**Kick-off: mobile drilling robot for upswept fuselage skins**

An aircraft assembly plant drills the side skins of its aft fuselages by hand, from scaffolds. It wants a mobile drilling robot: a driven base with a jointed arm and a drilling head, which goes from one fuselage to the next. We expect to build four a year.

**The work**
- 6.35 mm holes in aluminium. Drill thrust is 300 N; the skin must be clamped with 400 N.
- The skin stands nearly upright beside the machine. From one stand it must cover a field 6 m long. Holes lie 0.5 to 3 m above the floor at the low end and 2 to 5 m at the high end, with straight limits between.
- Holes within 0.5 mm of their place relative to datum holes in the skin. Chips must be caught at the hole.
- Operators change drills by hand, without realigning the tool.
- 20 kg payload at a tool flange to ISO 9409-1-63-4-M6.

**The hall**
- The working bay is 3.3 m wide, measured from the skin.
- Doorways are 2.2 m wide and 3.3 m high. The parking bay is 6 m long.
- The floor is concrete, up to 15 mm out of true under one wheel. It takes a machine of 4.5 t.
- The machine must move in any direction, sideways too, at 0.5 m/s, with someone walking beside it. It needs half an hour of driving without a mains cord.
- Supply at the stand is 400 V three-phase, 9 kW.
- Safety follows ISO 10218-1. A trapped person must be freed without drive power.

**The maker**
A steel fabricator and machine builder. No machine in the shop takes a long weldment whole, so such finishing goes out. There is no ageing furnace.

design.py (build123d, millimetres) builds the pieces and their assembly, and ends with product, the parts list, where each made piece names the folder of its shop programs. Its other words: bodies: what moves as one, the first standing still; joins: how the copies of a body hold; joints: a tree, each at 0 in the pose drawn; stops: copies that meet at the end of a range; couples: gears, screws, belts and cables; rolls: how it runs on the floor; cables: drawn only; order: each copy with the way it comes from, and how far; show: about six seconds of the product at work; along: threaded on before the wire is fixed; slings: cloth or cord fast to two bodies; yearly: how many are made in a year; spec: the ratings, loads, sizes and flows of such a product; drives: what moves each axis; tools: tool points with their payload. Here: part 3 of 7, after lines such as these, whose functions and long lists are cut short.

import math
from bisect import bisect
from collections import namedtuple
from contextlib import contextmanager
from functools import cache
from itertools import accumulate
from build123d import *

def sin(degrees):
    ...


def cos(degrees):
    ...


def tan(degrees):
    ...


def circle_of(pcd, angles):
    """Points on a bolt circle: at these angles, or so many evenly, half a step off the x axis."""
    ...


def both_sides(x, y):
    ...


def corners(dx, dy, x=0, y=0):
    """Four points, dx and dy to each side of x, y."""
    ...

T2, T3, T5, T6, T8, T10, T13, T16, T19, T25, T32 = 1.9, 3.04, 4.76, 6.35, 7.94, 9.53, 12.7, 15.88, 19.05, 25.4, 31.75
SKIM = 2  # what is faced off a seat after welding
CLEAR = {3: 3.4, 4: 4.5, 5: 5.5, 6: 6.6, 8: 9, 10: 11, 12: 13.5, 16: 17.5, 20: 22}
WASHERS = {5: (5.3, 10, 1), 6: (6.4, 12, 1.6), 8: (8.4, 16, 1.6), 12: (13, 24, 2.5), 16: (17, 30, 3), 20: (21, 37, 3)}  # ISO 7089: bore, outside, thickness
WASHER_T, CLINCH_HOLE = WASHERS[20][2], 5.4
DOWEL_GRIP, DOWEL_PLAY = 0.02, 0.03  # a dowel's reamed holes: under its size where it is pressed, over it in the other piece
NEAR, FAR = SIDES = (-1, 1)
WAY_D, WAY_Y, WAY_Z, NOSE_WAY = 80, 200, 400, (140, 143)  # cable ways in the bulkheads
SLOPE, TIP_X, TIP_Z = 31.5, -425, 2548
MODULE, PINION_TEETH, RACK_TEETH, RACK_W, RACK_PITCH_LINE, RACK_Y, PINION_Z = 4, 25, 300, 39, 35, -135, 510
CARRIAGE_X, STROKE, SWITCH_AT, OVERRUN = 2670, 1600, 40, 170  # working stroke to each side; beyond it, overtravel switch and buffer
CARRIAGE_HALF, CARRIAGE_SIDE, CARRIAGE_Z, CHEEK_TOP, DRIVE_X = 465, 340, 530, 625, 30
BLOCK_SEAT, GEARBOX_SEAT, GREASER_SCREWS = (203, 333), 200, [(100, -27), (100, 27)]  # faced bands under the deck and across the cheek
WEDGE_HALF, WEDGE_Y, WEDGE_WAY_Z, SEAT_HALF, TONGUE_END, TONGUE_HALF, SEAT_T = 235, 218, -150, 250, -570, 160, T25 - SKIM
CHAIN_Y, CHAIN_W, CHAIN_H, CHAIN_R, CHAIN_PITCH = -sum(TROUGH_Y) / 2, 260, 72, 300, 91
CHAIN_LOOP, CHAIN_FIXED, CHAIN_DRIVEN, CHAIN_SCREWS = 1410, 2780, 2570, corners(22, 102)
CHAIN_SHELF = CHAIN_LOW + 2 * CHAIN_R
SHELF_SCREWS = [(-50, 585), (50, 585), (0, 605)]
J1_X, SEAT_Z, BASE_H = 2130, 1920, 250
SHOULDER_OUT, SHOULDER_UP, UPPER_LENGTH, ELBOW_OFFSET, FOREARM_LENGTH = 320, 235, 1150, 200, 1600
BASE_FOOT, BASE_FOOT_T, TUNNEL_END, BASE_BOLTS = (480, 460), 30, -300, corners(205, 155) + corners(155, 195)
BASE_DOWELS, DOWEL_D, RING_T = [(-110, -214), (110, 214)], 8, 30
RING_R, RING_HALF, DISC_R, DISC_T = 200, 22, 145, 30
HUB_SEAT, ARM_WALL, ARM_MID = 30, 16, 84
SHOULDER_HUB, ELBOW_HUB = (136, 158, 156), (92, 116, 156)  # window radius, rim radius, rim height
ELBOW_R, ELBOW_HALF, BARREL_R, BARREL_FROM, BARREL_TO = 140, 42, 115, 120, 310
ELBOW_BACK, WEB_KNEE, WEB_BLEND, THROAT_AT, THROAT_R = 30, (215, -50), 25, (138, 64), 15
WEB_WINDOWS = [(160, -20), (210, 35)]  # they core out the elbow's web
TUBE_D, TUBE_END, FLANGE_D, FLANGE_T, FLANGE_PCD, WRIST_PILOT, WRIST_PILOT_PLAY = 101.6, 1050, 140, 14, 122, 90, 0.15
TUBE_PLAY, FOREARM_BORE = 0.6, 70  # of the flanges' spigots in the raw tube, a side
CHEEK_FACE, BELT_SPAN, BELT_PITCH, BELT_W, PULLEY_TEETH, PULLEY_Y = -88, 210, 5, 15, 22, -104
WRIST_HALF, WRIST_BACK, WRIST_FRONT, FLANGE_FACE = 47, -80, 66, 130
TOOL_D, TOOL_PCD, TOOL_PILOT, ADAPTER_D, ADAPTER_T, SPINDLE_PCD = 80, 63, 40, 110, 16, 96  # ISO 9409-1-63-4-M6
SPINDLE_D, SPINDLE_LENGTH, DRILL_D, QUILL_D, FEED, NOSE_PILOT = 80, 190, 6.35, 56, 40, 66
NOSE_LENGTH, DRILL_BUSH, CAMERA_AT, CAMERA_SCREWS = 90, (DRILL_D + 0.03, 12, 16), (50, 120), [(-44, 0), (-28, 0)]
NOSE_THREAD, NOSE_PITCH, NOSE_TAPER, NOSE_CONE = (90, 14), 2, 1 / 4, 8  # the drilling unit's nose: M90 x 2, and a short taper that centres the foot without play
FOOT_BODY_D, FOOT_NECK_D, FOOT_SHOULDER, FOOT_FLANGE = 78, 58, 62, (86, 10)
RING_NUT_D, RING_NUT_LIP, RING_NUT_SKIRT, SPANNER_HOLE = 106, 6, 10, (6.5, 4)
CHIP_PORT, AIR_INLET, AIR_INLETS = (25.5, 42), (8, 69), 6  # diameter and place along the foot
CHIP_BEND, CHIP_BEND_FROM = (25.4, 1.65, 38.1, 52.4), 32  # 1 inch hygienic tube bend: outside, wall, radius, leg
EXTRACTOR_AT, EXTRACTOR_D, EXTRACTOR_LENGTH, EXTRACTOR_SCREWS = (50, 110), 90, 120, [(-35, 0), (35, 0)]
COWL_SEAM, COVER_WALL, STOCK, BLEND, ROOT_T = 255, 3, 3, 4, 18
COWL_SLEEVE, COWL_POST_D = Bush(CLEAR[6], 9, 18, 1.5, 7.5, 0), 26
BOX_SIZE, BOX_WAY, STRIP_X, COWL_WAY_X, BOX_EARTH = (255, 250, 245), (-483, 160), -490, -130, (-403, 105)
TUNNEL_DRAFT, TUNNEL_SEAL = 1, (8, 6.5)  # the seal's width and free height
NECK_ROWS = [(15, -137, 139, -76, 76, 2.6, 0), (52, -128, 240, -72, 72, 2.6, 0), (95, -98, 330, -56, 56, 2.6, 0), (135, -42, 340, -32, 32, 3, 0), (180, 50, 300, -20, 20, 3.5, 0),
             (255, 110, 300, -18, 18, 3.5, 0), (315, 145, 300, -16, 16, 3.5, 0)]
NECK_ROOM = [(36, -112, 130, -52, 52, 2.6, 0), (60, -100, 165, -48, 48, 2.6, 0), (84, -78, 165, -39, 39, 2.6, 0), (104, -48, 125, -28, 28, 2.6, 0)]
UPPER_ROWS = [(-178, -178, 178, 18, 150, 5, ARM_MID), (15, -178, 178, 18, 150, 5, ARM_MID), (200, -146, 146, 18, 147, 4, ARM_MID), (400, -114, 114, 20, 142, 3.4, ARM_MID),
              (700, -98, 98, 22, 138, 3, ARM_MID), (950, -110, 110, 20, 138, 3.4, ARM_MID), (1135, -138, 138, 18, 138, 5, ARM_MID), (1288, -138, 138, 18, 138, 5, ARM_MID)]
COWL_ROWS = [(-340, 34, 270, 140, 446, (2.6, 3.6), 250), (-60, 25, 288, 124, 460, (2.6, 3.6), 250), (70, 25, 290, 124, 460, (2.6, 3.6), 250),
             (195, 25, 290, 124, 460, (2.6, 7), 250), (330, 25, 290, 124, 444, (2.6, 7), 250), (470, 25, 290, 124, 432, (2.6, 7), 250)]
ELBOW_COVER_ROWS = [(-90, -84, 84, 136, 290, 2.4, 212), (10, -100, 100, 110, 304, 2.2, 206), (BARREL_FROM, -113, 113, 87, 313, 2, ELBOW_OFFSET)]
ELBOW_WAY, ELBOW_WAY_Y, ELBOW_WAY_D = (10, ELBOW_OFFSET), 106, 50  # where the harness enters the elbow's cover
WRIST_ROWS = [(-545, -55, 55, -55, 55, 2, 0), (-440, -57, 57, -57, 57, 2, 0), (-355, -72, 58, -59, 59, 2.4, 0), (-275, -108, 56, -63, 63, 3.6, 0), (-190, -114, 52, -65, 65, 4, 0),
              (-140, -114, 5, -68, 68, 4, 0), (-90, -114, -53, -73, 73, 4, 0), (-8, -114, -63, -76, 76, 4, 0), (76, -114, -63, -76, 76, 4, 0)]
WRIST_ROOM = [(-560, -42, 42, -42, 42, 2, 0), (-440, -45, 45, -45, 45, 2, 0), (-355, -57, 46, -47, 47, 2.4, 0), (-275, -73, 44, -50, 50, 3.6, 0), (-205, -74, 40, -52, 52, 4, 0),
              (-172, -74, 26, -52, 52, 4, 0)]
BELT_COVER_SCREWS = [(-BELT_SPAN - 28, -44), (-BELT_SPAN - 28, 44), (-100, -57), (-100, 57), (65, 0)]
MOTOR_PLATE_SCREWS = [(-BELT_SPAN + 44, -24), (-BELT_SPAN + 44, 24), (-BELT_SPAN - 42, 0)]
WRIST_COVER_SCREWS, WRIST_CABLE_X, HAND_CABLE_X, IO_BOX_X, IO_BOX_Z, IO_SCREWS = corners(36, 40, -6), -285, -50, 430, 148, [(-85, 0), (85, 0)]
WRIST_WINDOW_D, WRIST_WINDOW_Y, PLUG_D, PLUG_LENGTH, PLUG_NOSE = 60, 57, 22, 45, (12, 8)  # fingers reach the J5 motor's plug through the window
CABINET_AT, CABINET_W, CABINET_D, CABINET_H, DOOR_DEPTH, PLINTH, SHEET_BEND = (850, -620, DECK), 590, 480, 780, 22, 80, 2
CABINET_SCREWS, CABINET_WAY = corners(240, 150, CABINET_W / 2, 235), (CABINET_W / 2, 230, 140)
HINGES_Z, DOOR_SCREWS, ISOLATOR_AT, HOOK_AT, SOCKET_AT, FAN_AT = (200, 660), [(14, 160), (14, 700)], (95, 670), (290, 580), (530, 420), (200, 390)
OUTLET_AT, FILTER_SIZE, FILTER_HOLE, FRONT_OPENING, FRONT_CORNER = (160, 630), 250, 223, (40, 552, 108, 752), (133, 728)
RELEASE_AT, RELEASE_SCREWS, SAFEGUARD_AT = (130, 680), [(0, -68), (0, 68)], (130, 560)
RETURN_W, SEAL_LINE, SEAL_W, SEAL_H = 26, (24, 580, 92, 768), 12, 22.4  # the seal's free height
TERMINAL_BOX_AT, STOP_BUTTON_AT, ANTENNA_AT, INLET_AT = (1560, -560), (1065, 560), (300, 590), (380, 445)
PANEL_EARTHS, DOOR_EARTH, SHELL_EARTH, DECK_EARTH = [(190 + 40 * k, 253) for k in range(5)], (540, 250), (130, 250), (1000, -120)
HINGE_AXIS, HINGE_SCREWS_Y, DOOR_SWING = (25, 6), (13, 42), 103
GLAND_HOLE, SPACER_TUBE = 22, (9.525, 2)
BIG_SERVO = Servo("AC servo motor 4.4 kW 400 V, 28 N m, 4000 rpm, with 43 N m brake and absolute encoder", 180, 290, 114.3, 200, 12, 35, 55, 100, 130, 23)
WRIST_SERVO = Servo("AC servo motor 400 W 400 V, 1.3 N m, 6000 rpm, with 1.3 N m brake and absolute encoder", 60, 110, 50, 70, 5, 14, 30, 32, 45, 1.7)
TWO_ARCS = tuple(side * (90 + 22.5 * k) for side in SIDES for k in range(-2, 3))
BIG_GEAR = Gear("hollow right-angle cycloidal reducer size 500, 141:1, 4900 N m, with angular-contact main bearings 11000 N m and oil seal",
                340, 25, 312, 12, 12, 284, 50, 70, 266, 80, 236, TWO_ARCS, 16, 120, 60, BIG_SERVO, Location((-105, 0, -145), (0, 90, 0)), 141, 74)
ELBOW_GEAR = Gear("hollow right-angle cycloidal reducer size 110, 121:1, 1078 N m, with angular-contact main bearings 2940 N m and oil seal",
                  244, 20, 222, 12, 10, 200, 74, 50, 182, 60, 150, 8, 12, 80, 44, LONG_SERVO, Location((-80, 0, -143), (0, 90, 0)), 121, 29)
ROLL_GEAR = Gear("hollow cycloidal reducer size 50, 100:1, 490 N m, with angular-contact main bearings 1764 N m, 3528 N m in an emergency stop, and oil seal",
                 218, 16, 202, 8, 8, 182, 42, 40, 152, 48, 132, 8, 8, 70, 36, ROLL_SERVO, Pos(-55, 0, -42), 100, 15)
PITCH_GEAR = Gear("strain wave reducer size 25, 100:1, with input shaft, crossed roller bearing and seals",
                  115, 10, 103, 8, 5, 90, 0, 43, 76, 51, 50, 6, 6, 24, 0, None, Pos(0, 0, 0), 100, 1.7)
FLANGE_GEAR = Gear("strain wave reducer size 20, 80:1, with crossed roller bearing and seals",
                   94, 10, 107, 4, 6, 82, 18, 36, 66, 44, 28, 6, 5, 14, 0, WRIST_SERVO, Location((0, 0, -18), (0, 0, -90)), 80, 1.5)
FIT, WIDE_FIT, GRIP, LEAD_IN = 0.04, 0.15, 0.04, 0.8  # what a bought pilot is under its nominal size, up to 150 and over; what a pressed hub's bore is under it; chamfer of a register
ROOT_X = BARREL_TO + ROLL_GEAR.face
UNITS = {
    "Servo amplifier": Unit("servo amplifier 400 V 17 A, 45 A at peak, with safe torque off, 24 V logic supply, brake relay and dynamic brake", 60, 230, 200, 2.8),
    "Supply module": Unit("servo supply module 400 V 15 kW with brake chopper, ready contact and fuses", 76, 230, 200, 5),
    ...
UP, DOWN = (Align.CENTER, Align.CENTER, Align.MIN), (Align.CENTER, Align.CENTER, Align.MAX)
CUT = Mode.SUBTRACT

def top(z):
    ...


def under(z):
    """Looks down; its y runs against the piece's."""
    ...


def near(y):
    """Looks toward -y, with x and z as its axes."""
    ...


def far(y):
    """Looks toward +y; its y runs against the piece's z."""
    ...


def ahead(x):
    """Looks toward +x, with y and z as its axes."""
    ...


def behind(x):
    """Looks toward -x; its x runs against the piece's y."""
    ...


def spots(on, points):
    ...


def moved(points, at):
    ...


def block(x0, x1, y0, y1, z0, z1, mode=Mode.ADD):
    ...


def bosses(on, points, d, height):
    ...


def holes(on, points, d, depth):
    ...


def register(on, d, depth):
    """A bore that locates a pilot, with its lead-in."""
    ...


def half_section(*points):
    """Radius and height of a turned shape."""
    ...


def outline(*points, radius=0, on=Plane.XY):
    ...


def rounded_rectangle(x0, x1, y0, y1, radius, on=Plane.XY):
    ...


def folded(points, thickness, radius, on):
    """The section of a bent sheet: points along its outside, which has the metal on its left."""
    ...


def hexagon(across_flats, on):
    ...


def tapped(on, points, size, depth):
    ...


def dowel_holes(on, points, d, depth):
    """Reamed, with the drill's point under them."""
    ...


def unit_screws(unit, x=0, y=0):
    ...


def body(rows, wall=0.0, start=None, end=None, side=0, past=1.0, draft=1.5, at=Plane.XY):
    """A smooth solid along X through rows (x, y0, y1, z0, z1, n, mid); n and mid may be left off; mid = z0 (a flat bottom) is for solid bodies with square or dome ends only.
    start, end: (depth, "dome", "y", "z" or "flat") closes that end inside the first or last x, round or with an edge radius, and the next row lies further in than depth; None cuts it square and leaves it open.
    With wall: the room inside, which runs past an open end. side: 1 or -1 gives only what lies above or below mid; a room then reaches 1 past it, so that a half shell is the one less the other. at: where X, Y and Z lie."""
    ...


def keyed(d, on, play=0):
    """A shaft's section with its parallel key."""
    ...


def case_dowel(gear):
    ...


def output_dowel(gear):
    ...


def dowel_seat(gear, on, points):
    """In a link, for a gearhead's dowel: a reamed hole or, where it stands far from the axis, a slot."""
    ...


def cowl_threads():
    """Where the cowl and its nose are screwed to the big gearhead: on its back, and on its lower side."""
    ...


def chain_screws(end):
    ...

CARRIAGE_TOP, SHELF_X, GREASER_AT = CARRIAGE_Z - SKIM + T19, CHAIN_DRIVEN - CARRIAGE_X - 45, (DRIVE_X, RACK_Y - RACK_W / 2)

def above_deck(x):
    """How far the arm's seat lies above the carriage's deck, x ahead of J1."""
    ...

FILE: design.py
@cache
def make_wedge_side():
    """x from J1, y from the arm's seat."""
    drive = CARRIAGE_X + DRIVE_X
    centre = (TIP_X + drive * cos(SLOPE) + PINION_Z * sin(SLOPE) - J1_X, TIP_Z - drive * sin(SLOPE) + PINION_Z * cos(SLOPE) - SEAT_Z)
    with BuildPart() as plate:
        extrude(outline((-WEDGE_HALF, -SEAT_T), (WEDGE_HALF, -SEAT_T), (WEDGE_HALF, -above_deck(WEDGE_HALF)), (-WEDGE_HALF, -above_deck(-WEDGE_HALF))), T16)
        holes(top(T16), [centre], 150, T16)
        holes(top(T16), [(0, WEDGE_WAY_Z)], WAY_D, T16)
    return plate.part


@cache
def make_wedge_front():
    with BuildPart() as plate:
        extrude(rounded_rectangle(-WEDGE_Y, WEDGE_Y, -above_deck(WEDGE_HALF - T10), -SEAT_T, 0), T10)
        holes(top(T10), [(0, -220)], 200, T10)
    return plate.part


def box_screws():
    return corners(90, BOX_SIZE[1] / 2 + 14, TUNNEL_END - 3 - BOX_SIZE[0] / 2)


@cache
def make_arm_seat():
    half = [(SEAT_HALF, SEAT_HALF), (-SEAT_HALF, SEAT_HALF), (-SEAT_HALF - 60, TONGUE_HALF), (TONGUE_END, TONGUE_HALF)]
    with BuildPart() as plate:
        extrude(outline(*half, *((x, -y) for x, y in half[::-1]), radius=20), SEAT_T)
        holes(top(SEAT_T), [(0, 0)], 260, SEAT_T)
        holes(top(SEAT_T), BASE_BOLTS, 20, SEAT_T)
        holes(top(SEAT_T), BASE_DOWELS, DOWEL_D - DOWEL_GRIP, SEAT_T)
        holes(top(SEAT_T), box_screws() + [BOX_EARTH], 6, SEAT_T)
        holes(top(SEAT_T), [(STRIP_X + v, u) for u, v in unit_screws(UNITS["Terminal strip"])], 5, SEAT_T)
    return plate.part


@cache
def make_chain_shelf():
    wall, end = -CARRIAGE_SIDE - T19, CHAIN_Y - CHAIN_W / 2 - 5
    with BuildPart() as shelf:
        extrude(folded([(wall, 568), (wall, CHAIN_SHELF), (end, CHAIN_SHELF)], T6, 8, ahead(SHELF_X - 75)), 150)
        holes(near(wall - T6), [(SHELF_X + x, z) for x, z in SHELF_SCREWS], CLEAR[8], T6)
        holes(top(CHAIN_SHELF), [(x - CARRIAGE_X, y) for x, y in chain_screws(CHAIN_DRIVEN)], 6, T6)
    return shelf.part


@cache
def make_grease_block():
    with BuildPart() as valve:
        extrude(rounded_rectangle(-20, 20, -55, 55, 4), 30)
        bosses(top(30), [(0, y) for y in (-28, -14, 0, 14, 28)], 11, 12)
        holes(top(30), [(0, -45), (0, 45)], CLEAR[6], 30)
    return valve.part


@cache
def make_pinion_greaser():
    """It hangs under the deck; x from the pinion's axis. Its sprung felt wipes the teeth, and is drawn at their tips"""
    tips, middle = MODULE * (PINION_TEETH + 2) / 2 + 0.1, PINION_Z - CARRIAGE_Z + SKIM
    with BuildPart() as greaser:
        extrude(rounded_rectangle(70, 130, -35, 35, 6), -5)
        block(70, 130, -19, 19, -36, 0)
        block(tips, 70, -18, 18, middle - 10, middle + 10)
        holes(Plane.XY, GREASER_SCREWS, CLEAR[6], 5)
    return greaser.part


BOX_BACK, BOX_HALF, BOX_FOOT = TUNNEL_END - 3 - BOX_SIZE[0], BOX_SIZE[1] / 2, 28
LID_BACK, LID_SEAL_T = BOX_BACK - 4 - T2, 6
LID_LAP, LID_SCREWS = 22, [(BOX_BACK + 11, z) for z in (40, BOX_SIZE[2] - 30)]


def box_sheet(*points):
    with BuildPart() as sheet:
        extrude(folded(points, T2, SHEET_BEND, ahead(BOX_BACK)), BOX_SIZE[0])
        holes(top(T2), box_screws(), CLEAR[6], T2)
        holes(near(-BOX_HALF), [BOX_WAY], WAY_D, BOX_SIZE[1])
        holes(near(-BOX_HALF), LID_SCREWS, CLINCH_HOLE, BOX_SIZE[1])
    return sheet.part


@cache
def make_junction_box():
    """Roof and right wall, over the tail of the J1 motor and the terminals."""
    return box_sheet((BOX_HALF, BOX_SIZE[2]), (-BOX_HALF, BOX_SIZE[2]), (-BOX_HALF, T2), (-BOX_HALF - BOX_FOOT, T2))


@cache
def make_junction_box_side():
    return box_sheet((BOX_HALF + BOX_FOOT, T2), (BOX_HALF, T2), (BOX_HALF, BOX_SIZE[2] - T2))


@cache
def make_junction_box_front():
    """It is welded in all round, parallel to the drafted end of the base's tunnel, and straddles the J1 motor."""
    half, motor = BOX_HALF - T2, BIG_SERVO.square / 2 + 10
    with BuildPart() as plate:
        extrude(arch(0.2, BOX_SIZE[2] - T2, half, half, SHEET_BEND, Plane.XY), T5)
        extrude(arch(0, BASE_H - RING_T, motor, motor, 16, Plane.XY), T5, mode=CUT)
    return plate.part


@cache
def make_tunnel_seal():
    """It stands on the seat, and the box's screws hold it squeezed by a third against the end of the tunnel's wall."""
    (width, height), high, foot, head, radius = TUNNEL_SEAL, 234, 122.5, 118, 26
    with BuildPart() as seal:
        extrude(arch(0, high, foot, head, radius, Plane.XY), height)
        extrude(arch(0, high - width, foot - width, head - width, radius - width, Plane.XY), height, mode=CUT)
    return seal.part


@cache
def make_junction_box_lid():
    """It closes the back, behind the terminals."""
    y, back, lip = BOX_HALF + T2, LID_BACK, BOX_BACK + LID_LAP
    with BuildPart() as plate:
        extrude(folded([(lip, y), (back, y), (back, -y), (lip, -y)], T2, SHEET_BEND, top(T2 + SHEET_BEND)), BOX_SIZE[2] - T2 - SHEET_BEND)
        holes(near(-y), LID_SCREWS, CLEAR[4], 2 * y)
    return plate.part


@cache
def make_lid_seal():
    """The edges of walls and roof press into it, and it stands on the seat."""
    with BuildPart() as seal:
        with BuildSketch(ahead(LID_BACK + T2)):
            with Locations((0, BOX_SIZE[2] / 2)):
                Rectangle(BOX_SIZE[1] - 1, BOX_SIZE[2])
                Rectangle(BOX_SIZE[1] - 25, BOX_SIZE[2] - 24, mode=CUT)
        extrude(amount=LID_SEAL_T)
    return seal.part


# ---------------------------------------------------------------- arm: each casting as it is poured, its room, and the piece as machined

UPRIGHT = Plane((0, 0, 0), x_dir=(0, 0, 1), z_dir=(0, 1, 0))


def soft_section(*points, radius, keep=(), on=Plane.XZ):
    """Half the section of a round cast body, its corners rounded but for those on the axis and those kept."""
    with BuildSketch(on) as sketch:
        Polygon(*points, align=None)
        fillet([sketch.vertices().sort_by_distance((*p, 0))[0] for k, p in enumerate(points) if p[0] and k not in keep], radius)
    return sketch.sketch


def arch(low, high, foot, head, radius, on):
    with BuildSketch(on) as sketch:
        Polygon((-foot, low), (foot, low), (head, high), (-head, high), align=None)
        fillet(sketch.vertices().group_by(Axis.Y)[-1], radius)
    return sketch.sketch


@cache
def base_casting():
    x, y, foot = BASE_FOOT[0] / 2, BASE_FOOT[1] / 2, BASE_FOOT_T + STOCK
    with BuildPart() as casting:
        loft([rounded_rectangle(-x, x, -y, y, 50, top(-STOCK)), rounded_rectangle(1.5 - x, x - 1.5, 1.5 - y, y - 1.5, 48.5, top(foot))], ruled=True)
        revolve(soft_section((0, 0), (226, 0), (226, foot - 1), (212, foot + 8), (190, BASE_H + STOCK), (0, BASE_H + STOCK), radius=12, keep=(1, 2)), Axis.Z)
        extrude(arch(-STOCK, BASE_H - 12, 129, 121, 30, ahead(TUNNEL_END)), -TUNNEL_END - 100)
        fillet(casting.edges(Select.NEW), BLEND)
        split(bisect_by=Plane((TUNNEL_END, 0, -STOCK), z_dir=(cos(TUNNEL_DRAFT), 0, -sin(TUNNEL_DRAFT))))
    return casting.part


@cache
def base_room():
    bore, ceiling = BIG_GEAR.body / 2 - STOCK, BASE_H - RING_T
    with BuildPart() as room:
        revolve(soft_section((0, -STOCK), (199, -STOCK), (177, ceiling), (bore, ceiling), (bore, BASE_H + STOCK), (0, BASE_H + STOCK), radius=8, keep=(1, 3, 4)), Axis.Z)
        extrude(arch(-STOCK, ceiling, 114, 107, 16, ahead(TUNNEL_END)), -TUNNEL_END - 100)
    return room.part


@cache
def make_arm_base():
    with BuildPart() as base:
        add(base_casting())
        add(base_room(), mode=CUT)
        holes(Plane.XY, [(0, 0)], 900, STOCK)
        holes(top(BASE_H + STOCK), [(0, 0)], 500, STOCK)
        register(top(BASE_H), BIG_GEAR.body, RING_T)
        holes(top(BASE_H), circle_of(BIG_GEAR.pcd, BIG_GEAR.count), BIG_GEAR.screw, RING_T)
        dowel_seat(BIG_GEAR, top(BASE_H), case_dowel(BIG_GEAR))
        holes(top(BASE_FOOT_T + STOCK), BASE_DOWELS, DOWEL_D + 0.1, BASE_FOOT_T + STOCK)
        holes(top(BASE_FOOT_T + STOCK), BASE_BOLTS, 34, STOCK)
        holes(top(BASE_FOOT_T), BASE_BOLTS, CLEAR[20], BASE_FOOT_T)
    return base.part


SHOULDER_AXIS = Plane((SHOULDER_OUT, 0, SHOULDER_UP), x_dir=(1, 0, 0), z_dir=(0, -1, 0))
FLANGE_ROOM, CHIMNEY_H, CHIMNEY_BORE = BIG_GEAR.flange / 2 + 6, 146, 54
BODY_ROOM = BIG_GEAR.body / 2 + 4  # behind the ring, the neck runs in under the reducer's screws


@cache
def turret_casting():
    face = RING_HALF + STOCK
    with BuildPart() as casting:
        revolve(soft_section((0, -STOCK), (DISC_R, -STOCK), (DISC_R, DISC_T + 1), (0, DISC_T + 14), radius=10, keep=(1,)), Axis.Z)
        add(body(NECK_ROWS, at=UPRIGHT))
        revolve(half_section((0, 60), (48, 60), (38, CHIMNEY_H - 2), (0, CHIMNEY_H)), Axis.Z)
        fillet(casting.edges(Select.NEW), BLEND)
        with Locations(SHOULDER_AXIS):
            with Locations((0, 0, face)):
                Cone(FLANGE_ROOM + 2, FLANGE_ROOM + 30, 50, align=UP, mode=CUT)
            with Locations((0, 0, -RING_HALF)):
                Cone(BODY_ROOM + 10, BODY_ROOM, 50, align=DOWN, mode=CUT)
        revolve(SHOULDER_AXIS.location * soft_section((0, -RING_HALF), (RING_R - 2, -RING_HALF), (RING_R, 0), (RING_R - 2, face), (0, face), radius=8, keep=(2,)),
                Axis(SHOULDER_AXIS.origin, (0, 1, 0)))
    return casting.part


@cache
def turret_room():
    with BuildPart() as room:
        add(body(NECK_ROOM, at=UPRIGHT))
        bosses(top(-STOCK), [(0, 0)], BIG_GEAR.spigot - 2 * STOCK - 14, 50)
        bosses(top(40), [(0, 0)], CHIMNEY_BORE, CHIMNEY_H)
    return room.part


@cache
def make_turret():
    with BuildPart() as turret:
        add(turret_casting())
        add(turret_room(), mode=CUT)
        holes(Plane.XY, [(0, 0)], 500, STOCK)
        register(under(0), BIG_GEAR.spigot, 6)
        dowel_seat(BIG_GEAR, under(0), output_dowel(BIG_GEAR))
        holes(top(DISC_T + 60), circle_of(BIG_GEAR.out_pcd, TWO_ARCS), 28, 60)
        holes(top(DISC_T), circle_of(BIG_GEAR.out_pcd, TWO_ARCS), CLEAR[16], DISC_T)
        holes(SHOULDER_AXIS.offset(RING_HALF + STOCK), [(0, 0)], 2 * FLANGE_ROOM, STOCK)
        register(SHOULDER_AXIS.offset(RING_HALF), BIG_GEAR.body, 2 * RING_HALF)
        tapped(SHOULDER_AXIS.offset(RING_HALF), circle_of(BIG_GEAR.pcd, BIG_GEAR.count), BIG_GEAR.screw, 23)
        dowel_seat(BIG_GEAR, SHOULDER_AXIS.offset(RING_HALF), case_dowel(BIG_GEAR))
    return turret.part


HUBS = [(0, BIG_GEAR, SHOULDER_HUB), (UPPER_LENGTH, ELBOW_GEAR, ELBOW_HUB)]
UPPER_ENDS = dict(start=(-UPPER_ROWS[0][1], "z"), end=(-UPPER_ROWS[-1][1], "z"))


def cover_screws(hub):
    return circle_of(hub[0] + hub[1], 6)


@cache
def upper_arm_casting():
    with BuildPart() as casting:
        add(body(UPPER_ROWS, **UPPER_ENDS))
        for x, gear, (_, rim, high) in HUBS:
            with Locations((x, 0, -STOCK)):
                Cone(gear.out / 2 + 10, gear.out / 2 + 18, 70, align=UP)
            fillet(casting.edges(Select.NEW), BLEND)
            with Locations((x, 0, high + STOCK)):
                Cone(rim + 3, rim, 62, align=DOWN)
            fillet(casting.edges(Select.NEW), BLEND)
        loft([rounded_rectangle(IO_BOX_X - 104, IO_BOX_X + 104, -34, 34, 24, top(ARM_MID + 30)), rounded_rectangle(IO_BOX_X - 100, IO_BOX_X + 100, -30, 30, 20, top(IO_BOX_Z + STOCK))], ruled=True)
        fillet(casting.edges(Select.NEW), BLEND)
    return casting.part


@cache
def upper_arm_room():
    with BuildPart() as room:
        add(body(UPPER_ROWS, ARM_WALL, **UPPER_ENDS))
        for x, gear, (window, _, high) in HUBS:
            bosses(top(HUB_SEAT + 2), [(x, 0)], 2 * window, high + STOCK - HUB_SEAT - 2)
            bosses(top(-STOCK), [(x, 0)], gear.spigot - 2 * STOCK, HUB_SEAT + 10)
    return room.part


@cache
def make_upper_arm():
    with BuildPart() as arm:
        add(upper_arm_casting())
        add(upper_arm_room(), mode=CUT)
        for x, gear, hub in HUBS:
            here, screws = Pos(x, 0, 0), circle_of(gear.out_pcd, gear.out_screws)
            holes(here, [(0, 0)], gear.out + 40, STOCK)
            holes(here * Pos(0, 0, hub[2] + STOCK), [(0, 0)], 2 * hub[1] + 4, STOCK)
            register(here * under(0).location, gear.spigot, HUB_SEAT + 2)
            holes(here * Pos(0, 0, HUB_SEAT + 2), screws, WASHERS[gear.out_screw][1] + 2, 2)
            holes(here * Pos(0, 0, HUB_SEAT), screws, CLEAR[gear.out_screw], HUB_SEAT)
            dowel_seat(gear, here * under(0).location, output_dowel(gear))
            tapped(here * Pos(0, 0, hub[2]), cover_screws(hub), 5, 11)
        block(IO_BOX_X - 104, IO_BOX_X + 104, -34, 34, IO_BOX_Z, IO_BOX_Z + STOCK, CUT)
        tapped(Pos(IO_BOX_X, 0, IO_BOX_Z), IO_SCREWS, 5, 11)
        holes(Pos(IO_BOX_X, 0, IO_BOX_Z), [(0, 0)], 18, 2 * ARM_WALL)
    return arm.part


@cache
def make_hub_cover(hub):
    window, rim, _ = hub
    with BuildPart() as cover:
        with BuildSketch(Plane.XZ):
            with BuildLine():
                Polyline((window - 4, 4), (rim - 1, 4), (rim, 3), (rim, 0), (window - 6, 0))
                SagittaArc((window - 6, 0), (0, 18), -4.5)
                Line((0, 18), (0, 18 + COVER_WALL))
                SagittaArc((0, 18 + COVER_WALL), (window - 4, 4), 4.2)
            make_face()
        revolve(axis=Axis.Z)
        holes(top(4), cover_screws(hub), CLEAR[5], 4)
    return cover.part


def make_shoulder_cover():
    return make_hub_cover(SHOULDER_HUB)


def make_elbow_hub_cover():
    return make_hub_cover(ELBOW_HUB)


COWL_FLOOR = COWL_SLEEVE.length - COWL_SLEEVE.flange


@cache
def cowl_shell():
    """Cowl and nose in one, over the J2 motor and the back of its reducer."""
    ends = dict(start=(150, "dome"), end=(80, "dome"), draft=0)
    skin, reducer = body(COWL_ROWS, **ends), SHOULDER_AXIS.offset(RING_HALF).location
    seats = [p for on, points, _, _ in cowl_threads() for p in spots(reducer * on.location, points)]
    with BuildPart() as posts:
        for seat in seats:
            bosses(seat, [(0, 0)], COWL_POST_D, 85)
        add(body(COWL_ROWS, COVER_WALL / 2, **ends), mode=Mode.INTERSECT)
    with BuildPart() as shell:
        add(skin)
        add(body(COWL_ROWS, COVER_WALL, **ends), mode=CUT)
        add(posts.part)
        for seat in seats:
            holes(seat * Pos(0, 0, 90), [(0, 0)], COWL_SLEEVE.rim + 1.5, 90 - COWL_FLOOR)
            holes(seat * Pos(0, 0, COWL_FLOOR), [(0, 0)], COWL_SLEEVE.outside + 0.5, COWL_FLOOR)
        holes(SHOULDER_AXIS, [(0, 0)], BIG_GEAR.body + 8, 52)
        holes(near(0), [(COWL_WAY_X, SHOULDER_UP)], 56, 50)  # cable way, open to the front so that the cowl slides off the harness
        block(COWL_WAY_X, SHOULDER_OUT - 100, 0, 50, SHOULDER_UP - 20, SHOULDER_UP + 20, CUT)
        for k in range(6):  # vents
            block(-160 + 22 * k, -150 + 22 * k, 110, 200, 110, 170, CUT)
    return shell.part


@cache
def make_cowl():
    with BuildPart() as cowl:
        add(cowl_shell())
        split(bisect_by=ahead(COWL_SEAM - 0.5), keep=Keep.BOTTOM)
        block(100, COWL_SEAM, 0, 41, 110, CHIMNEY_H + 3, CUT)  # passes the turret's chimney as it slides on
    return cowl.part


@cache
def make_cowl_nose():
    with BuildPart() as nose:
        add(cowl_shell())
        split(bisect_by=ahead(COWL_SEAM + 0.5), keep=Keep.TOP)
        block(COWL_SEAM, SHOULDER_OUT, 0, 52, SHOULDER_UP - 146, SHOULDER_UP + 146, CUT)
    return nose.part


@cache
def make_tool_io_box():
    with BuildPart() as box:
        extrude(rounded_rectangle(-96, 96, -28, 28, 10), 4)
        extrude(rounded_rectangle(-74, 74, -55, 55, 12, top(4)), 62)
        fillet(box.edges().group_by(Axis.Z)[-1], 6)
        bosses(top(66), corners(40, 25), 20, 16)
        holes(top(4), IO_SCREWS, CLEAR[5], 4)
    return box.part


ROLL_AXIS = Plane((0, 0, ELBOW_OFFSET), x_dir=(0, 0, -1), z_dir=(1, 0, 0))
ELBOW_COVER_SCREWS = circle_of(2 * BARREL_R - 16, 3)

def about_roll_axis(section):
    return ROLL_AXIS.location * section, Axis(ROLL_AXIS.origin, (1, 0, 0))


@cache
def elbow_casting():
    """A web as thick as the J3 ring joins it to the J4 barrel, with a round throat between the two."""
    face, front = ELBOW_HALF + STOCK, BARREL_TO + STOCK
    (x, z), flanks = THROAT_AT, (ELBOW_HALF - 1, -ELBOW_BACK)
    web = [(45, -122), WEB_KNEE, (front - 20, 100), (front - 20, 130), (BARREL_FROM + 4, 130), (x, z), (45, z)]
    with BuildPart() as casting:
        revolve(*about_roll_axis(soft_section((0, BARREL_FROM), (BARREL_R - 1, BARREL_FROM), (BARREL_R + 2, front - 70), (BARREL_R - 4, front), (0, front), radius=200, keep=(1, 3))))
        for flank in flanks:
            extrude(outline(*web, on=Plane.XZ), flank, taper=4)
        fillet([casting.edges().sort_by_distance((x + 40, -flank, ELBOW_OFFSET - BARREL_R))[0] for flank in flanks], WEB_BLEND)
        revolve(Plane.XZ.location * soft_section((0, -ELBOW_BACK), (ELBOW_R - 2, -ELBOW_BACK), (ELBOW_R, 0), (ELBOW_R - 3, face), (0, face), radius=8, keep=(2,)), Axis.Y)
        with Locations(*(Location((u, 0, v), (90 * side, 0, 0)) for u, v in (THROAT_AT, *WEB_WINDOWS) for side in SIDES)):
            Cone(THROAT_R, THROAT_R + 60 * tan(2), 60, align=UP, mode=CUT)
    return casting.part


@cache
def elbow_room():
    seat = ROLL_GEAR.body / 2 - STOCK
    with BuildPart() as room:
        revolve(*about_roll_axis(half_section((0, BARREL_FROM), (99, BARREL_FROM), (101, BARREL_TO - 55), (seat, BARREL_TO - 32), (seat, BARREL_TO + STOCK), (0, BARREL_TO + STOCK))))
    return room.part


@cache
def make_elbow_housing():
    with BuildPart() as housing:
        add(elbow_casting())
        add(elbow_room(), mode=CUT)
        holes(near(-ELBOW_HALF - STOCK), [(0, 0)], 2 * ELBOW_R + 2, STOCK)
        register(near(-ELBOW_HALF), ELBOW_GEAR.body, ELBOW_HALF + ELBOW_BACK)
        tapped(near(-ELBOW_HALF), circle_of(ELBOW_GEAR.pcd, ELBOW_GEAR.count), ELBOW_GEAR.screw, 23)
        dowel_seat(ELBOW_GEAR, near(-ELBOW_HALF), case_dowel(ELBOW_GEAR))
        holes(ROLL_AXIS.offset(BARREL_TO + STOCK), [(0, 0)], 2 * BARREL_R + 20, STOCK)
        register(ROLL_AXIS.offset(BARREL_TO), ROLL_GEAR.body, 45)
        tapped(ROLL_AXIS.offset(BARREL_TO), circle_of(ROLL_GEAR.pcd, ROLL_GEAR.count), ROLL_GEAR.screw, 17)
        dowel_seat(ROLL_GEAR, ROLL_AXIS.offset(BARREL_TO), case_dowel(ROLL_GEAR))
        tapped(ROLL_AXIS.location * under(BARREL_FROM).location, ELBOW_COVER_SCREWS, 5, 11)
    return housing.part


@cache
def make_elbow_cover():
    ends, seat = dict(start=(80, "dome"), draft=0), ROLL_AXIS.location * under(BARREL_FROM).location
    with BuildPart() as cover:
        add(body(ELBOW_COVER_ROWS, **ends))
        add(body(ELBOW_COVER_ROWS, COVER_WALL, **ends), mode=CUT)
        bosses(seat, ELBOW_COVER_SCREWS, 16, 40)
        holes(seat * Pos(0, 0, 200), ELBOW_COVER_SCREWS, 10, 194)
        holes(seat * Pos(0, 0, 6), ELBOW_COVER_SCREWS, CLEAR[5], 6)
        holes(near(-150), [(0, 0)], 2 * ELBOW_R + 12, 300)
        bosses(near(ELBOW_WAY_Y), [ELBOW_WAY], ELBOW_WAY_D + 14, 22)
        holes(far(ELBOW_WAY_Y), [(ELBOW_WAY[0], -ELBOW_WAY[1])], ELBOW_WAY_D, 40)
        with BuildSketch(near(ELBOW_WAY_Y)):  # with its grip pulled out, the cover lifts off the harness by this slot
            with Locations(ELBOW_WAY):
                Rectangle(130, 34, rotation=-60, align=(Align.MIN, Align.CENTER))
        extrude(amount=ELBOW_WAY_Y - 40, mode=CUT)
    return cover.part


@cache
def make_forearm_root():
    r, tube = ROLL_GEAR.out / 2 + 4, TUBE_D / 2 - T5 - TUBE_PLAY
    with BuildPart() as flange:
        revolve(half_section((0, 0), (r - 1, 0), (r, 1), (r, ROOT_T - 2), (r - 2, ROOT_T), (tube, ROOT_T), (tube, ROOT_T + 9), (tube - 1, ROOT_T + 10), (0, ROOT_T + 10)), Axis.Z)
        register(under(0), ROLL_GEAR.spigot, ROOT_T + 10)
        holes(top(ROOT_T), circle_of(ROLL_GEAR.out_pcd, ROLL_GEAR.out_screws), CLEAR[8], ROOT_T)
        dowel_seat(ROLL_GEAR, under(0), output_dowel(ROLL_GEAR))
    return flange.part


@cache
def make_forearm_tube():
    with BuildPart() as tube:
        Cylinder(TUBE_D / 2, TUBE_END - FLANGE_T - ROOT_X - ROOT_T, align=UP)
        Cylinder(TUBE_D / 2 - T5, TUBE_END, align=UP, mode=CUT)
    return tube.part


@cache
def make_forearm_flange():
    r, tube, pilot = FLANGE_D / 2, TUBE_D / 2 - T5 - TUBE_PLAY, (WRIST_PILOT - WRIST_PILOT_PLAY) / 2
    with BuildPart() as flange:
        revolve(half_section((FOREARM_BORE / 2, 5), (pilot - 1, 5), (pilot, 4), (pilot, 0), (r - 1, 0), (r, -1), (r, 1 - FLANGE_T), (r - 1, -FLANGE_T), (tube, -FLANGE_T), (tube, -FLANGE_T - 9),
                             (tube - 1, -FLANGE_T - 10), (FOREARM_BORE / 2, -FLANGE_T - 10)), Axis.Z)
        holes(Plane.XY, circle_of(FLANGE_PCD, 8), CLEAR[6], FLANGE_T)
        dowel_holes(Plane.XY, WRIST_DOWEL, 6 + DOWEL_PLAY, 10)
    return flange.part


WRIST_FLANGE, WRIST_DOWEL = behind(TUBE_END - FOREARM_LENGTH), [(0, FLANGE_PCD / 2)]


@cache
def wrist_casting():
    face, back = CHEEK_FACE - STOCK, -WRIST_FLANGE.origin.X
    with BuildPart() as casting:
        add(body(WRIST_ROWS, end=(WRIST_ROWS[-1][4], "y")))
        extrude(outline((face - 2, 0), (face + 1, 100), (face - 50, 100), (face - 50, -100), (face + 1, -100), on=ahead(-back)), back + 100, mode=CUT)
        revolve(WRIST_FLANGE.location * soft_section((0, STOCK), (FLANGE_D / 2, STOCK), (FLANGE_D / 2, -20), (50, -34), (0, -34), radius=5, keep=(1, 3)), Axis.X)
        fillet(casting.edges(Select.NEW), BLEND)
    return casting.part


@cache
def wrist_room():
    with BuildPart() as room:
        add(body(WRIST_ROOM))
        block(-BELT_SPAN - 26, -BELT_SPAN + 26, CHEEK_FACE - 8, -60, -26, 26)
    return room.part


def motor_window(on):
    return rounded_rectangle(-BELT_SPAN - 34, -BELT_SPAN + 34, -32, 32, 10, on)


@cache
def make_wrist_housing():
    with BuildPart() as housing:
        add(wrist_casting())
        add(wrist_room(), mode=CUT)
        block(-400, 100, CHEEK_FACE - 10, CHEEK_FACE, -100, 100, CUT)
        register(near(CHEEK_FACE), PITCH_GEAR.body, 30)
        extrude(motor_window(near(CHEEK_FACE)), -26, mode=CUT)
        tapped(near(CHEEK_FACE), circle_of(PITCH_GEAR.pcd, PITCH_GEAR.count), 5, 12)
        tapped(near(CHEEK_FACE), BELT_COVER_SCREWS + MOTOR_PLATE_SCREWS, 4, 9)
        holes(WRIST_FLANGE.offset(STOCK), [(0, 0)], FLANGE_D + 10, STOCK)
        register(WRIST_FLANGE, WRIST_PILOT, 7)
        tapped(WRIST_FLANGE, circle_of(FLANGE_PCD, 8), 6, 13)
        dowel_holes(WRIST_FLANGE, WRIST_DOWEL, 6 - DOWEL_GRIP, 10)
        dowel_seat(PITCH_GEAR, near(CHEEK_FACE), case_dowel(PITCH_GEAR))
        holes(far(WRIST_WINDOW_Y + 5), [(WRIST_CABLE_X, 0)], WRIST_WINDOW_D, 30)
    return housing.part


@cache
def make_wrist_motor_plate():
    with BuildPart() as plate:
        extrude(rounded_rectangle(-49, 52, -36, 36, 14), T5)
        holes(top(T5), [(0, 0)], WRIST_SERVO.pilot + 0.4, T5)
        holes(top(T5), circle_of(WRIST_SERVO.pcd, 4), 5, T5)
        with BuildSketch():  # slots set the belt's tension
            with Locations(*((x + BELT_SPAN, y) for x, y in MOTOR_PLATE_SCREWS)):
                SlotCenterToCenter(2, 4.8)
        extrude(amount=T5, mode=CUT)
    return plate.part


PULLEY_R = PULLEY_TEETH * BELT_PITCH / (2 * math.pi) - 0.57


@cache
def make_pulley():
    """Flanged on one side: the two face opposite ways, and keep the belt between them. Their teeth and the belt's are left plain"""
    with BuildPart() as pulley:
        Cylinder(PULLEY_R, BELT_W + 2, align=UP)
        Cylinder(PULLEY_R + 3.5, 0.8, align=UP)
        extrude(keyed(WRIST_SERVO.shaft - GRIP, Plane.XY, GRIP), BELT_W + 2, mode=CUT)
    return pulley.part


@cache
def make_belt():
    with BuildPart() as belt:
        with BuildSketch():
            with Locations((-BELT_SPAN / 2, 0)):
                SlotCenterToCenter(BELT_SPAN, 2 * PULLEY_R + 3.4)
                SlotCenterToCenter(BELT_SPAN, 2 * PULLEY_R, mode=CUT)
        extrude(amount=BELT_W)
    return belt.part


def belt_outline(inset, on):
    big, small, span = 73 - inset, 54 - inset, BELT_SPAN + 6
    lean = math.degrees(math.asin((big - small) / span))
    a, b = Vector(-big * sin(lean), big * cos(lean)), Vector(-span - small * sin(lean), small * cos(lean))
    with BuildSketch(on) as sketch:
        with BuildLine():
            ThreePointArc(a, (big, 0), (a.X, -a.Y))
            ThreePointArc(b, (-span - small, 0), (b.X, -b.Y))
            Line(a, b)
            Line((a.X, -a.Y), (b.X, -b.Y))
        make_face()
    return sketch.sketch


@cache
def make_belt_cover():
    height = 41
    with BuildPart() as cover:
        extrude(belt_outline(0, Plane.XY), height)
        fillet(cover.edges().group_by(Axis.Z)[-1], 16)
        offset(amount=-2.5, openings=cover.faces().sort_by(Axis.Z)[0])
        bosses(Plane.XY, BELT_COVER_SCREWS, 12, height - 8)
        holes(top(height), BELT_COVER_SCREWS, 8, height - 5)
        holes(top(5), BELT_COVER_SCREWS, CLEAR[4], 5)
    return cover.part


def wrist_outline(on):
    with BuildSketch(on) as sketch:
        Polygon((WRIST_BACK, -WRIST_HALF), (WRIST_FRONT, -WRIST_HALF), (WRIST_FRONT, WRIST_HALF), (WRIST_BACK, WRIST_HALF), align=None)
        fillet(sketch.vertices().group_by(Axis.X)[0], 36)
    return sketch.sketch


def wrist_pocket(on, wider=0):
    return rounded_rectangle(WRIST_BACK + 12 - wider, WRIST_FRONT - FLANGE_GEAR.back + wider, -33 - wider, 33 + wider, 16 + wider, on)


WRIST_NOSE = ahead(WRIST_FRONT)


@cache
def make_wrist_body():
    screws = circle_of(PITCH_GEAR.out_pcd, PITCH_GEAR.out_screws)
    with BuildPart() as wrist:
        extrude(wrist_outline(Plane.XZ), WRIST_HALF, both=True)
        extrude(wrist_pocket(far(WRIST_HALF)), -WRIST_HALF - 33, mode=CUT)
        extrude(wrist_pocket(far(WRIST_HALF), 1), -5, mode=CUT)
        register(WRIST_NOSE, FLANGE_GEAR.body, FLANGE_GEAR.back + 16)
        tapped(WRIST_NOSE, circle_of(FLANGE_GEAR.pcd, 4), 6, 12)
        holes(far(-33), screws, 11, 7)
        holes(far(-33), screws, CLEAR[6], WRIST_HALF - 33)
        register(near(-WRIST_HALF), PITCH_GEAR.spigot, WRIST_HALF - 33)
        dowel_seat(PITCH_GEAR, near(-WRIST_HALF), output_dowel(PITCH_GEAR))
        dowel_seat(FLANGE_GEAR, WRIST_NOSE, case_dowel(FLANGE_GEAR))
        tapped(far(WRIST_HALF), WRIST_COVER_SCREWS, 4, 9)
    return wrist.part


@cache
def make_wrist_cover():
    with BuildPart() as cover:
        extrude(wrist_outline(Plane.XY), 5)
        chamfer(cover.edges().group_by(Axis.Z)[-1], 2)
        with Locations((HAND_CABLE_X, 0, 5)):
            Cone(22, 15, 7, align=UP)
        holes(top(12), [(HAND_CABLE_X, 0)], PLUG_D + 3, 12)  # the J6 motor's plug goes on through it
        holes(top(5), WRIST_COVER_SCREWS, CLEAR[4], 5)
    return cover.part


TOOL_T = FLANGE_FACE - WRIST_FRONT - FLANGE_GEAR.face


@cache
def make_tool_flange():  # ISO 9409-1-63-4-M6
    r, pilot, spigot = TOOL_D / 2, TOOL_PILOT / 2, FLANGE_GEAR.spigot / 2
    with BuildPart() as flange:
        revolve(half_section((spigot + 0.5, 0), (r - 1, 0), (r, 1), (r, TOOL_T - 1), (r - 1, TOOL_T), (pilot + 0.5, TOOL_T), (pilot, TOOL_T - 0.5), (pilot, 8), (spigot, 8), (spigot, 0.5)), Axis.Z)
        holes(top(8), circle_of(FLANGE_GEAR.out_pcd, FLANGE_GEAR.out_screws), CLEAR[5], 8)
        holes(top(TOOL_T), circle_of(TOOL_PCD, 4), 6, TOOL_T)
        holes(top(TOOL_T), [(TOOL_PCD / 2, 0)], 6 - DOWEL_GRIP, TOOL_T)
        dowel_seat(FLANGE_GEAR, under(0), output_dowel(FLANGE_GEAR))
    return flange.part


@cache
def make_tool_adapter():
    r, pilot = ADAPTER_D / 2, (TOOL_PILOT - FIT) / 2
    with BuildPart() as adapter:
        revolve(half_section((15, -5), (pilot - 0.5, -5), (pilot, -4.5), (pilot, 0), (r - 1, 0), (r, 1), (r, ADAPTER_T - 1), (r - 1, ADAPTER_T), (15.5, ADAPTER_T), (15, ADAPTER_T - 0.5)), Axis.Z)
        holes(top(ADAPTER_T), circle_of(TOOL_PCD, 4), 11, 7)
        holes(top(ADAPTER_T), circle_of(TOOL_PCD, 4), CLEAR[6], ADAPTER_T)
        holes(top(ADAPTER_T), [(TOOL_PCD / 2, 0)], 6.1, ADAPTER_T)
        holes(top(ADAPTER_T), circle_of(SPINDLE_PCD, 4), 6, ADAPTER_T)
    return adapter.part


def spindle_section(gap):
    shaft = 12 + min(gap, 0.04)
    return half_section((0, 80 - gap), (shaft, 80 - gap), (shaft, 90 - gap), (21 + gap, 90 - gap), (21 + gap, 165 + gap), (shaft, 165 + gap), (shaft, SPINDLE_LENGTH + 3), (0, SPINDLE_LENGTH + 3))


QUILL_FROM, QUILL_COLLAR = 70, 12


def quill_section(grow):
    """The quill with the flat that keeps it from turning."""
    with BuildSketch(top(QUILL_FROM)) as sketch:
        Circle(QUILL_D / 2 + grow)
        with Locations((QUILL_D - 2 + grow, 0)):
            Rectangle(QUILL_D, QUILL_D, mode=CUT)
    return sketch.sketch


def nose_thread():
    return top(SPINDLE_LENGTH - NOSE_THREAD[1]), [(0, 0)], *NOSE_THREAD, True, NOSE_PITCH


def on_taper(z):
    """Radius of the nose's taper, so far before its face."""
    return (NOSE_PILOT - NOSE_TAPER * z) / 2


def extractor_seat():
    """On the drilling unit, a quarter turn from the camera; x looks at the work."""
    return Plane((-EXTRACTOR_AT[0], 0, EXTRACTOR_AT[1]), x_dir=(0, 0, 1), z_dir=(-1, 0, 0))


def round_about(r, z, count):
    """So many places that look outward from the z axis."""
    return [Rot(0, 0, 360 * (k + 0.5) / count) * ahead(r).location * Pos(0, z, 0) for k in range(count)]


def camera_seat():
    """On the side of the drilling unit; x looks at the work."""
    return Plane((0, -CAMERA_AT[0], CAMERA_AT[1]), x_dir=(0, 0, 1), z_dir=(0, -1, 0))


@cache
def make_spindle_case():
    """Its back holds the quill's feed motor, ball screw and the load cell that senses the clamping force."""
    r, rim, nose, end = SPINDLE_D / 2, ADAPTER_D / 2, NOSE_THREAD[0] / 2, SPINDLE_LENGTH
    with BuildPart() as case:
        revolve(half_section((0, -4), (15 - FIT / 2, -4), (15 - FIT / 2, 0), (rim, 0), (rim, 10), (r, 10), (r, end - NOSE_THREAD[1]), (nose, end - NOSE_THREAD[1]), (nose, end - 1.5),
                             (nose - 1.5, end), (on_taper(0), end), (on_taper(NOSE_CONE), end + NOSE_CONE), (0, end + NOSE_CONE)), Axis.Z)
        bosses(far(r - 4), [(0, -28), (0, -56)], 22, 16)
        extrude(rounded_rectangle(-52, 20, -12, 12, 4, camera_seat()), r - CAMERA_AT[0] - 3)
        holes(top(10), circle_of(SPINDLE_PCD, 4), CLEAR[6], 10)
        extrude(rounded_rectangle(-45, 45, -16, 16, 4, extractor_seat()), r - EXTRACTOR_AT[0] - 4)
        holes(extractor_seat(), EXTRACTOR_SCREWS, 6, 12)
        holes(camera_seat(), CAMERA_SCREWS, 5, 10)
        extrude(quill_section(0.03), end + NOSE_CONE - QUILL_FROM, mode=CUT)
        holes(top(QUILL_FROM + QUILL_COLLAR + FEED), [(0, 0)], QUILL_D + 8.1, QUILL_COLLAR + FEED)
    return case.part


@cache
def make_quill():
    with BuildPart() as quill:
        extrude(quill_section(0), SPINDLE_LENGTH - QUILL_FROM)
        bosses(top(QUILL_FROM), [(0, 0)], QUILL_D + 8, QUILL_COLLAR)
        revolve(spindle_section(0.2), Axis.Z, mode=CUT)
    return quill.part


@cache
def make_spindle_shaft():
    with BuildPart() as shaft:
        revolve(spindle_section(0), Axis.Z)
        extrude(hexagon(30, top(SPINDLE_LENGTH + 3)), 24)  # ER20 collet nut
        holes(top(SPINDLE_LENGTH + 27), [(0, 0)], DRILL_D, 30)
    return shaft.part


def foot_outline():
    r, (flange, thick), seat, tip = FOOT_BODY_D / 2, FOOT_FLANGE, (DRILL_BUSH[1] - 0.03) / 2, NOSE_LENGTH
    room, bore, neck, step = tip - DRILL_BUSH[2], on_taper(thick), FOOT_NECK_D / 2, FOOT_SHOULDER
    outside = [(flange / 2 - 0.5, 0), (flange / 2, 0.5), (flange / 2, thick), (r, thick), (r, step - 3), (r - 3, step), (neck, step), (neck, room + 3), (14, tip)]
    inside = [(seat + 0.5, tip), (seat, tip - 0.5), (seat, room), (neck - 5, room), (neck - 5, step - 3), (bore, step - 7), (bore, thick), (on_taper(LEAD_IN), LEAD_IN), (on_taper(LEAD_IN) + LEAD_IN, 0)]
    return outside + inside


@cache
def make_pressure_foot():
    """The arm presses it on the skin harder than the drill thrusts, so that the arm doesn't spring. Air comes in just behind the bush, and carries the chips out at the side."""
    with BuildPart() as foot:
        revolve(half_section(*foot_outline()), Axis.Z)
        holes(behind(-FOOT_BODY_D / 2), [(0, CHIP_PORT[1])], CHIP_PORT[0], FOOT_BODY_D / 2)
        for inlet in round_about(FOOT_BODY_D / 2, AIR_INLET[1], AIR_INLETS):
            holes(inlet, [(0, 0)], AIR_INLET[0], FOOT_BODY_D / 4)
    return foot.part


def ring_nut_outline():
    """Radius and height, from the nose's face; a relief ends the thread under the lip."""
    r, thread, bore, seat = RING_NUT_D / 2, NOSE_THREAD[0] / 2, FOOT_BODY_D / 2 + 0.5, FOOT_FLANGE[1]
    low, high, relief = -RING_NUT_SKIRT, seat + RING_NUT_LIP, seat - 2 * NOSE_PITCH
    return [(thread + 0.5, low), (r - 1, low), (r, low + 1), (r, high - 1), (r - 1, high), (bore, high), (bore, seat), (thread + 0.5, seat), (thread + 0.5, relief), (thread, relief), (thread, low + 0.5)]


def spanner_holes():
    return round_about(RING_NUT_D / 2, FOOT_FLANGE[1], 4)


@cache
def make_foot_ring():
    """A ring nut, captive on the foot: five turns free it, and lay the collet nut open. It is tightened with a DIN 1810 B pin spanner. Its knurl is left plain"""
    with BuildPart() as nut:
        revolve(half_section(*ring_nut_outline()), Axis.Z)
        for place in spanner_holes():
            dowel_holes(place, [(0, 0)], *SPANNER_HOLE)
    return nut.part


@cache
def make_chip_bend():
    """It starts along +z and ends along +x."""
    d, wall, radius, leg = CHIP_BEND
    with BuildPart() as bend:
        with BuildLine(Plane.XZ):
            FilletPolyline((0, 0), (0, leg), (leg, leg), radius=radius)
        with BuildSketch():
            Circle(d / 2)
            Circle(d / 2 - wall, mode=CUT)
        sweep()
    return bend.part


@cache
def make_chip_extractor():
    """Blower and twist-off filter cup side by side, drawn as one. The foot's bend slides into the snout between them; its inner passages are left off"""
    r, half, (d, _, _, leg) = EXTRACTOR_D / 2, EXTRACTOR_LENGTH / 2, CHIP_BEND
    snout, mouth = [(0, CHIP_BEND_FROM + leg - EXTRACTOR_AT[0])], SPINDLE_LENGTH + CHIP_PORT[1] - leg + 12 - EXTRACTOR_AT[1]
    with BuildPart() as extractor:
        bosses(ahead(-half), both_sides(r + 7, r), EXTRACTOR_D, EXTRACTOR_LENGTH)
        fillet(extractor.edges().filter_by(GeomType.CIRCLE), 10)
        block(-half, half, -30, 30, 0, 60)
        bosses(ahead(half), snout, d + 8, mouth - half)
        holes(ahead(mouth), snout, d + 0.2, 30)
        holes(top(EXTRACTOR_D), EXTRACTOR_SCREWS, 12, EXTRACTOR_D - 10)
        holes(top(10), EXTRACTOR_SCREWS, CLEAR[6], 10)
    return extractor.part


@cache
def make_camera():
    with BuildPart() as camera:
        extrude(rounded_rectangle(-52, 16, -12, 12, 4), 4)
        extrude(rounded_rectangle(-20, 20, -22, 22, 5, top(4)), 42)
        bosses(ahead(20), [(0, 28)], 30, 26)  # lens
        holes(top(4), CAMERA_SCREWS, CLEAR[5], 4)
    return camera.part


@cache
def make_drill():
    """A 118 degree point; its flutes are left off"""
    r = DRILL_D / 2
    with BuildPart() as drill:
        revolve(half_section((0, 0), (r, 0), (r, 90 - r / tan(59)), (0, 90)), Axis.Z)
    return drill.part


# ---------------------------------------------------------------- cabinet and electrical units

DOOR_LOW, CORNER_R = PLINTH + 2, SHEET_BEND + T2
ENTRY_SCREWS, FAN_SCREWS, ISOLATOR_SCREWS, HOOK_SCREWS = [(-26, 0), (26, 0)], corners(117, 117), [(-24, 0), (24, 0)], [(0, 25), (0, 50)]


HANDLE_SCREWS, ISOLATOR_Y, ISOLATOR_DEPTH, ISOLATOR_SHAFT, CROSS_PIN = [(0, -27), (0, 27)], DOOR_DEPTH - T3, 68, 10, (3, 22)
BRACKET_HANGERS = moved(ISOLATOR_SCREWS, (0, 69))  # the screws of the isolator's bracket
DOOR_LEAF, SHELL_LEAF = HINGE_SCREWS_Y


def hinge_screws(y):
    return [(y, z + dz) for z in HINGES_Z for dz in (-18, 18)]


@cache
def make_cabinet_shell():
    w, d = CABINET_W, CABINET_D
    with BuildPart() as shell:
        extrude(folded([(w - RETURN_W, DOOR_DEPTH), (w, DOOR_DEPTH), (w, d), (0, d), (0, DOOR_DEPTH), (RETURN_W, DOOR_DEPTH)], T2, SHEET_BEND, Plane.XY), CABINET_H - T2)
        holes(near(DOOR_DEPTH), DOOR_SCREWS, CLINCH_HOLE, T2)
        holes(ahead(w), hinge_screws(SHELL_LEAF), CLINCH_HOLE, T2)
        for wall, where in ((ahead(w), FAN_AT), (near(d - T2), OUTLET_AT)):  # air comes in low at the right and leaves high at the back
            with BuildSketch(wall):
                with Locations(where):
                    RectangleRounded(FILTER_HOLE, FILTER_HOLE, 12)
            extrude(amount=-T2, mode=CUT)
            holes(wall, moved(FAN_SCREWS, where), CLINCH_HOLE, T2)
        holes(ahead(T2), [INLET_AT], GLAND_HOLE, T2)
        holes(ahead(T2), moved(ENTRY_SCREWS, INLET_AT), CLINCH_HOLE, T2)
        holes(ahead(T2), [SHELL_EARTH], 5, T2)
        holes(ahead(w), [RELEASE_AT, SAFEGUARD_AT], GLAND_HOLE, T2)
        holes(ahead(w), moved(RELEASE_SCREWS, RELEASE_AT) + moved(ENTRY_SCREWS, SAFEGUARD_AT), CLINCH_HOLE, T2)
    return shell.part


@cache
def make_cabinet_roof():
    with BuildPart() as plate:
        extrude(rounded_rectangle(0, CABINET_W, DOOR_DEPTH, CABINET_D, CORNER_R), T2)
    return plate.part


@cache
def make_cabinet_floor():
    with BuildPart() as plate:
        extrude(rounded_rectangle(T2, CABINET_W - T2, DOOR_DEPTH + T2, CABINET_D - T2, 4), T3)
        holes(top(T3), CABINET_SCREWS, CLEAR[8], T3)
        holes(top(T3), [CABINET_WAY[:2]], CABINET_WAY[2], T3)
    return plate.part


@cache
def make_cabinet_plinth():
    with BuildPart() as channel:
        extrude(folded([(DOOR_DEPTH, PLINTH), (0, PLINTH), (0, 0), (DOOR_DEPTH, 0)], T2, SHEET_BEND, Plane.YZ), CABINET_W)
    return channel.part


def front_opening(inset):
    """One corner is left standing, for the isolator's bracket."""
    x0, x1, z0, z1, x, z = (size + inset * way for size, way in zip((*FRONT_OPENING, *FRONT_CORNER), (1, -1) * 3))
    return outline((x0, z0), (x1, z0), (x1, z1), (x, z1), (x, z), (x0, z), radius=3)
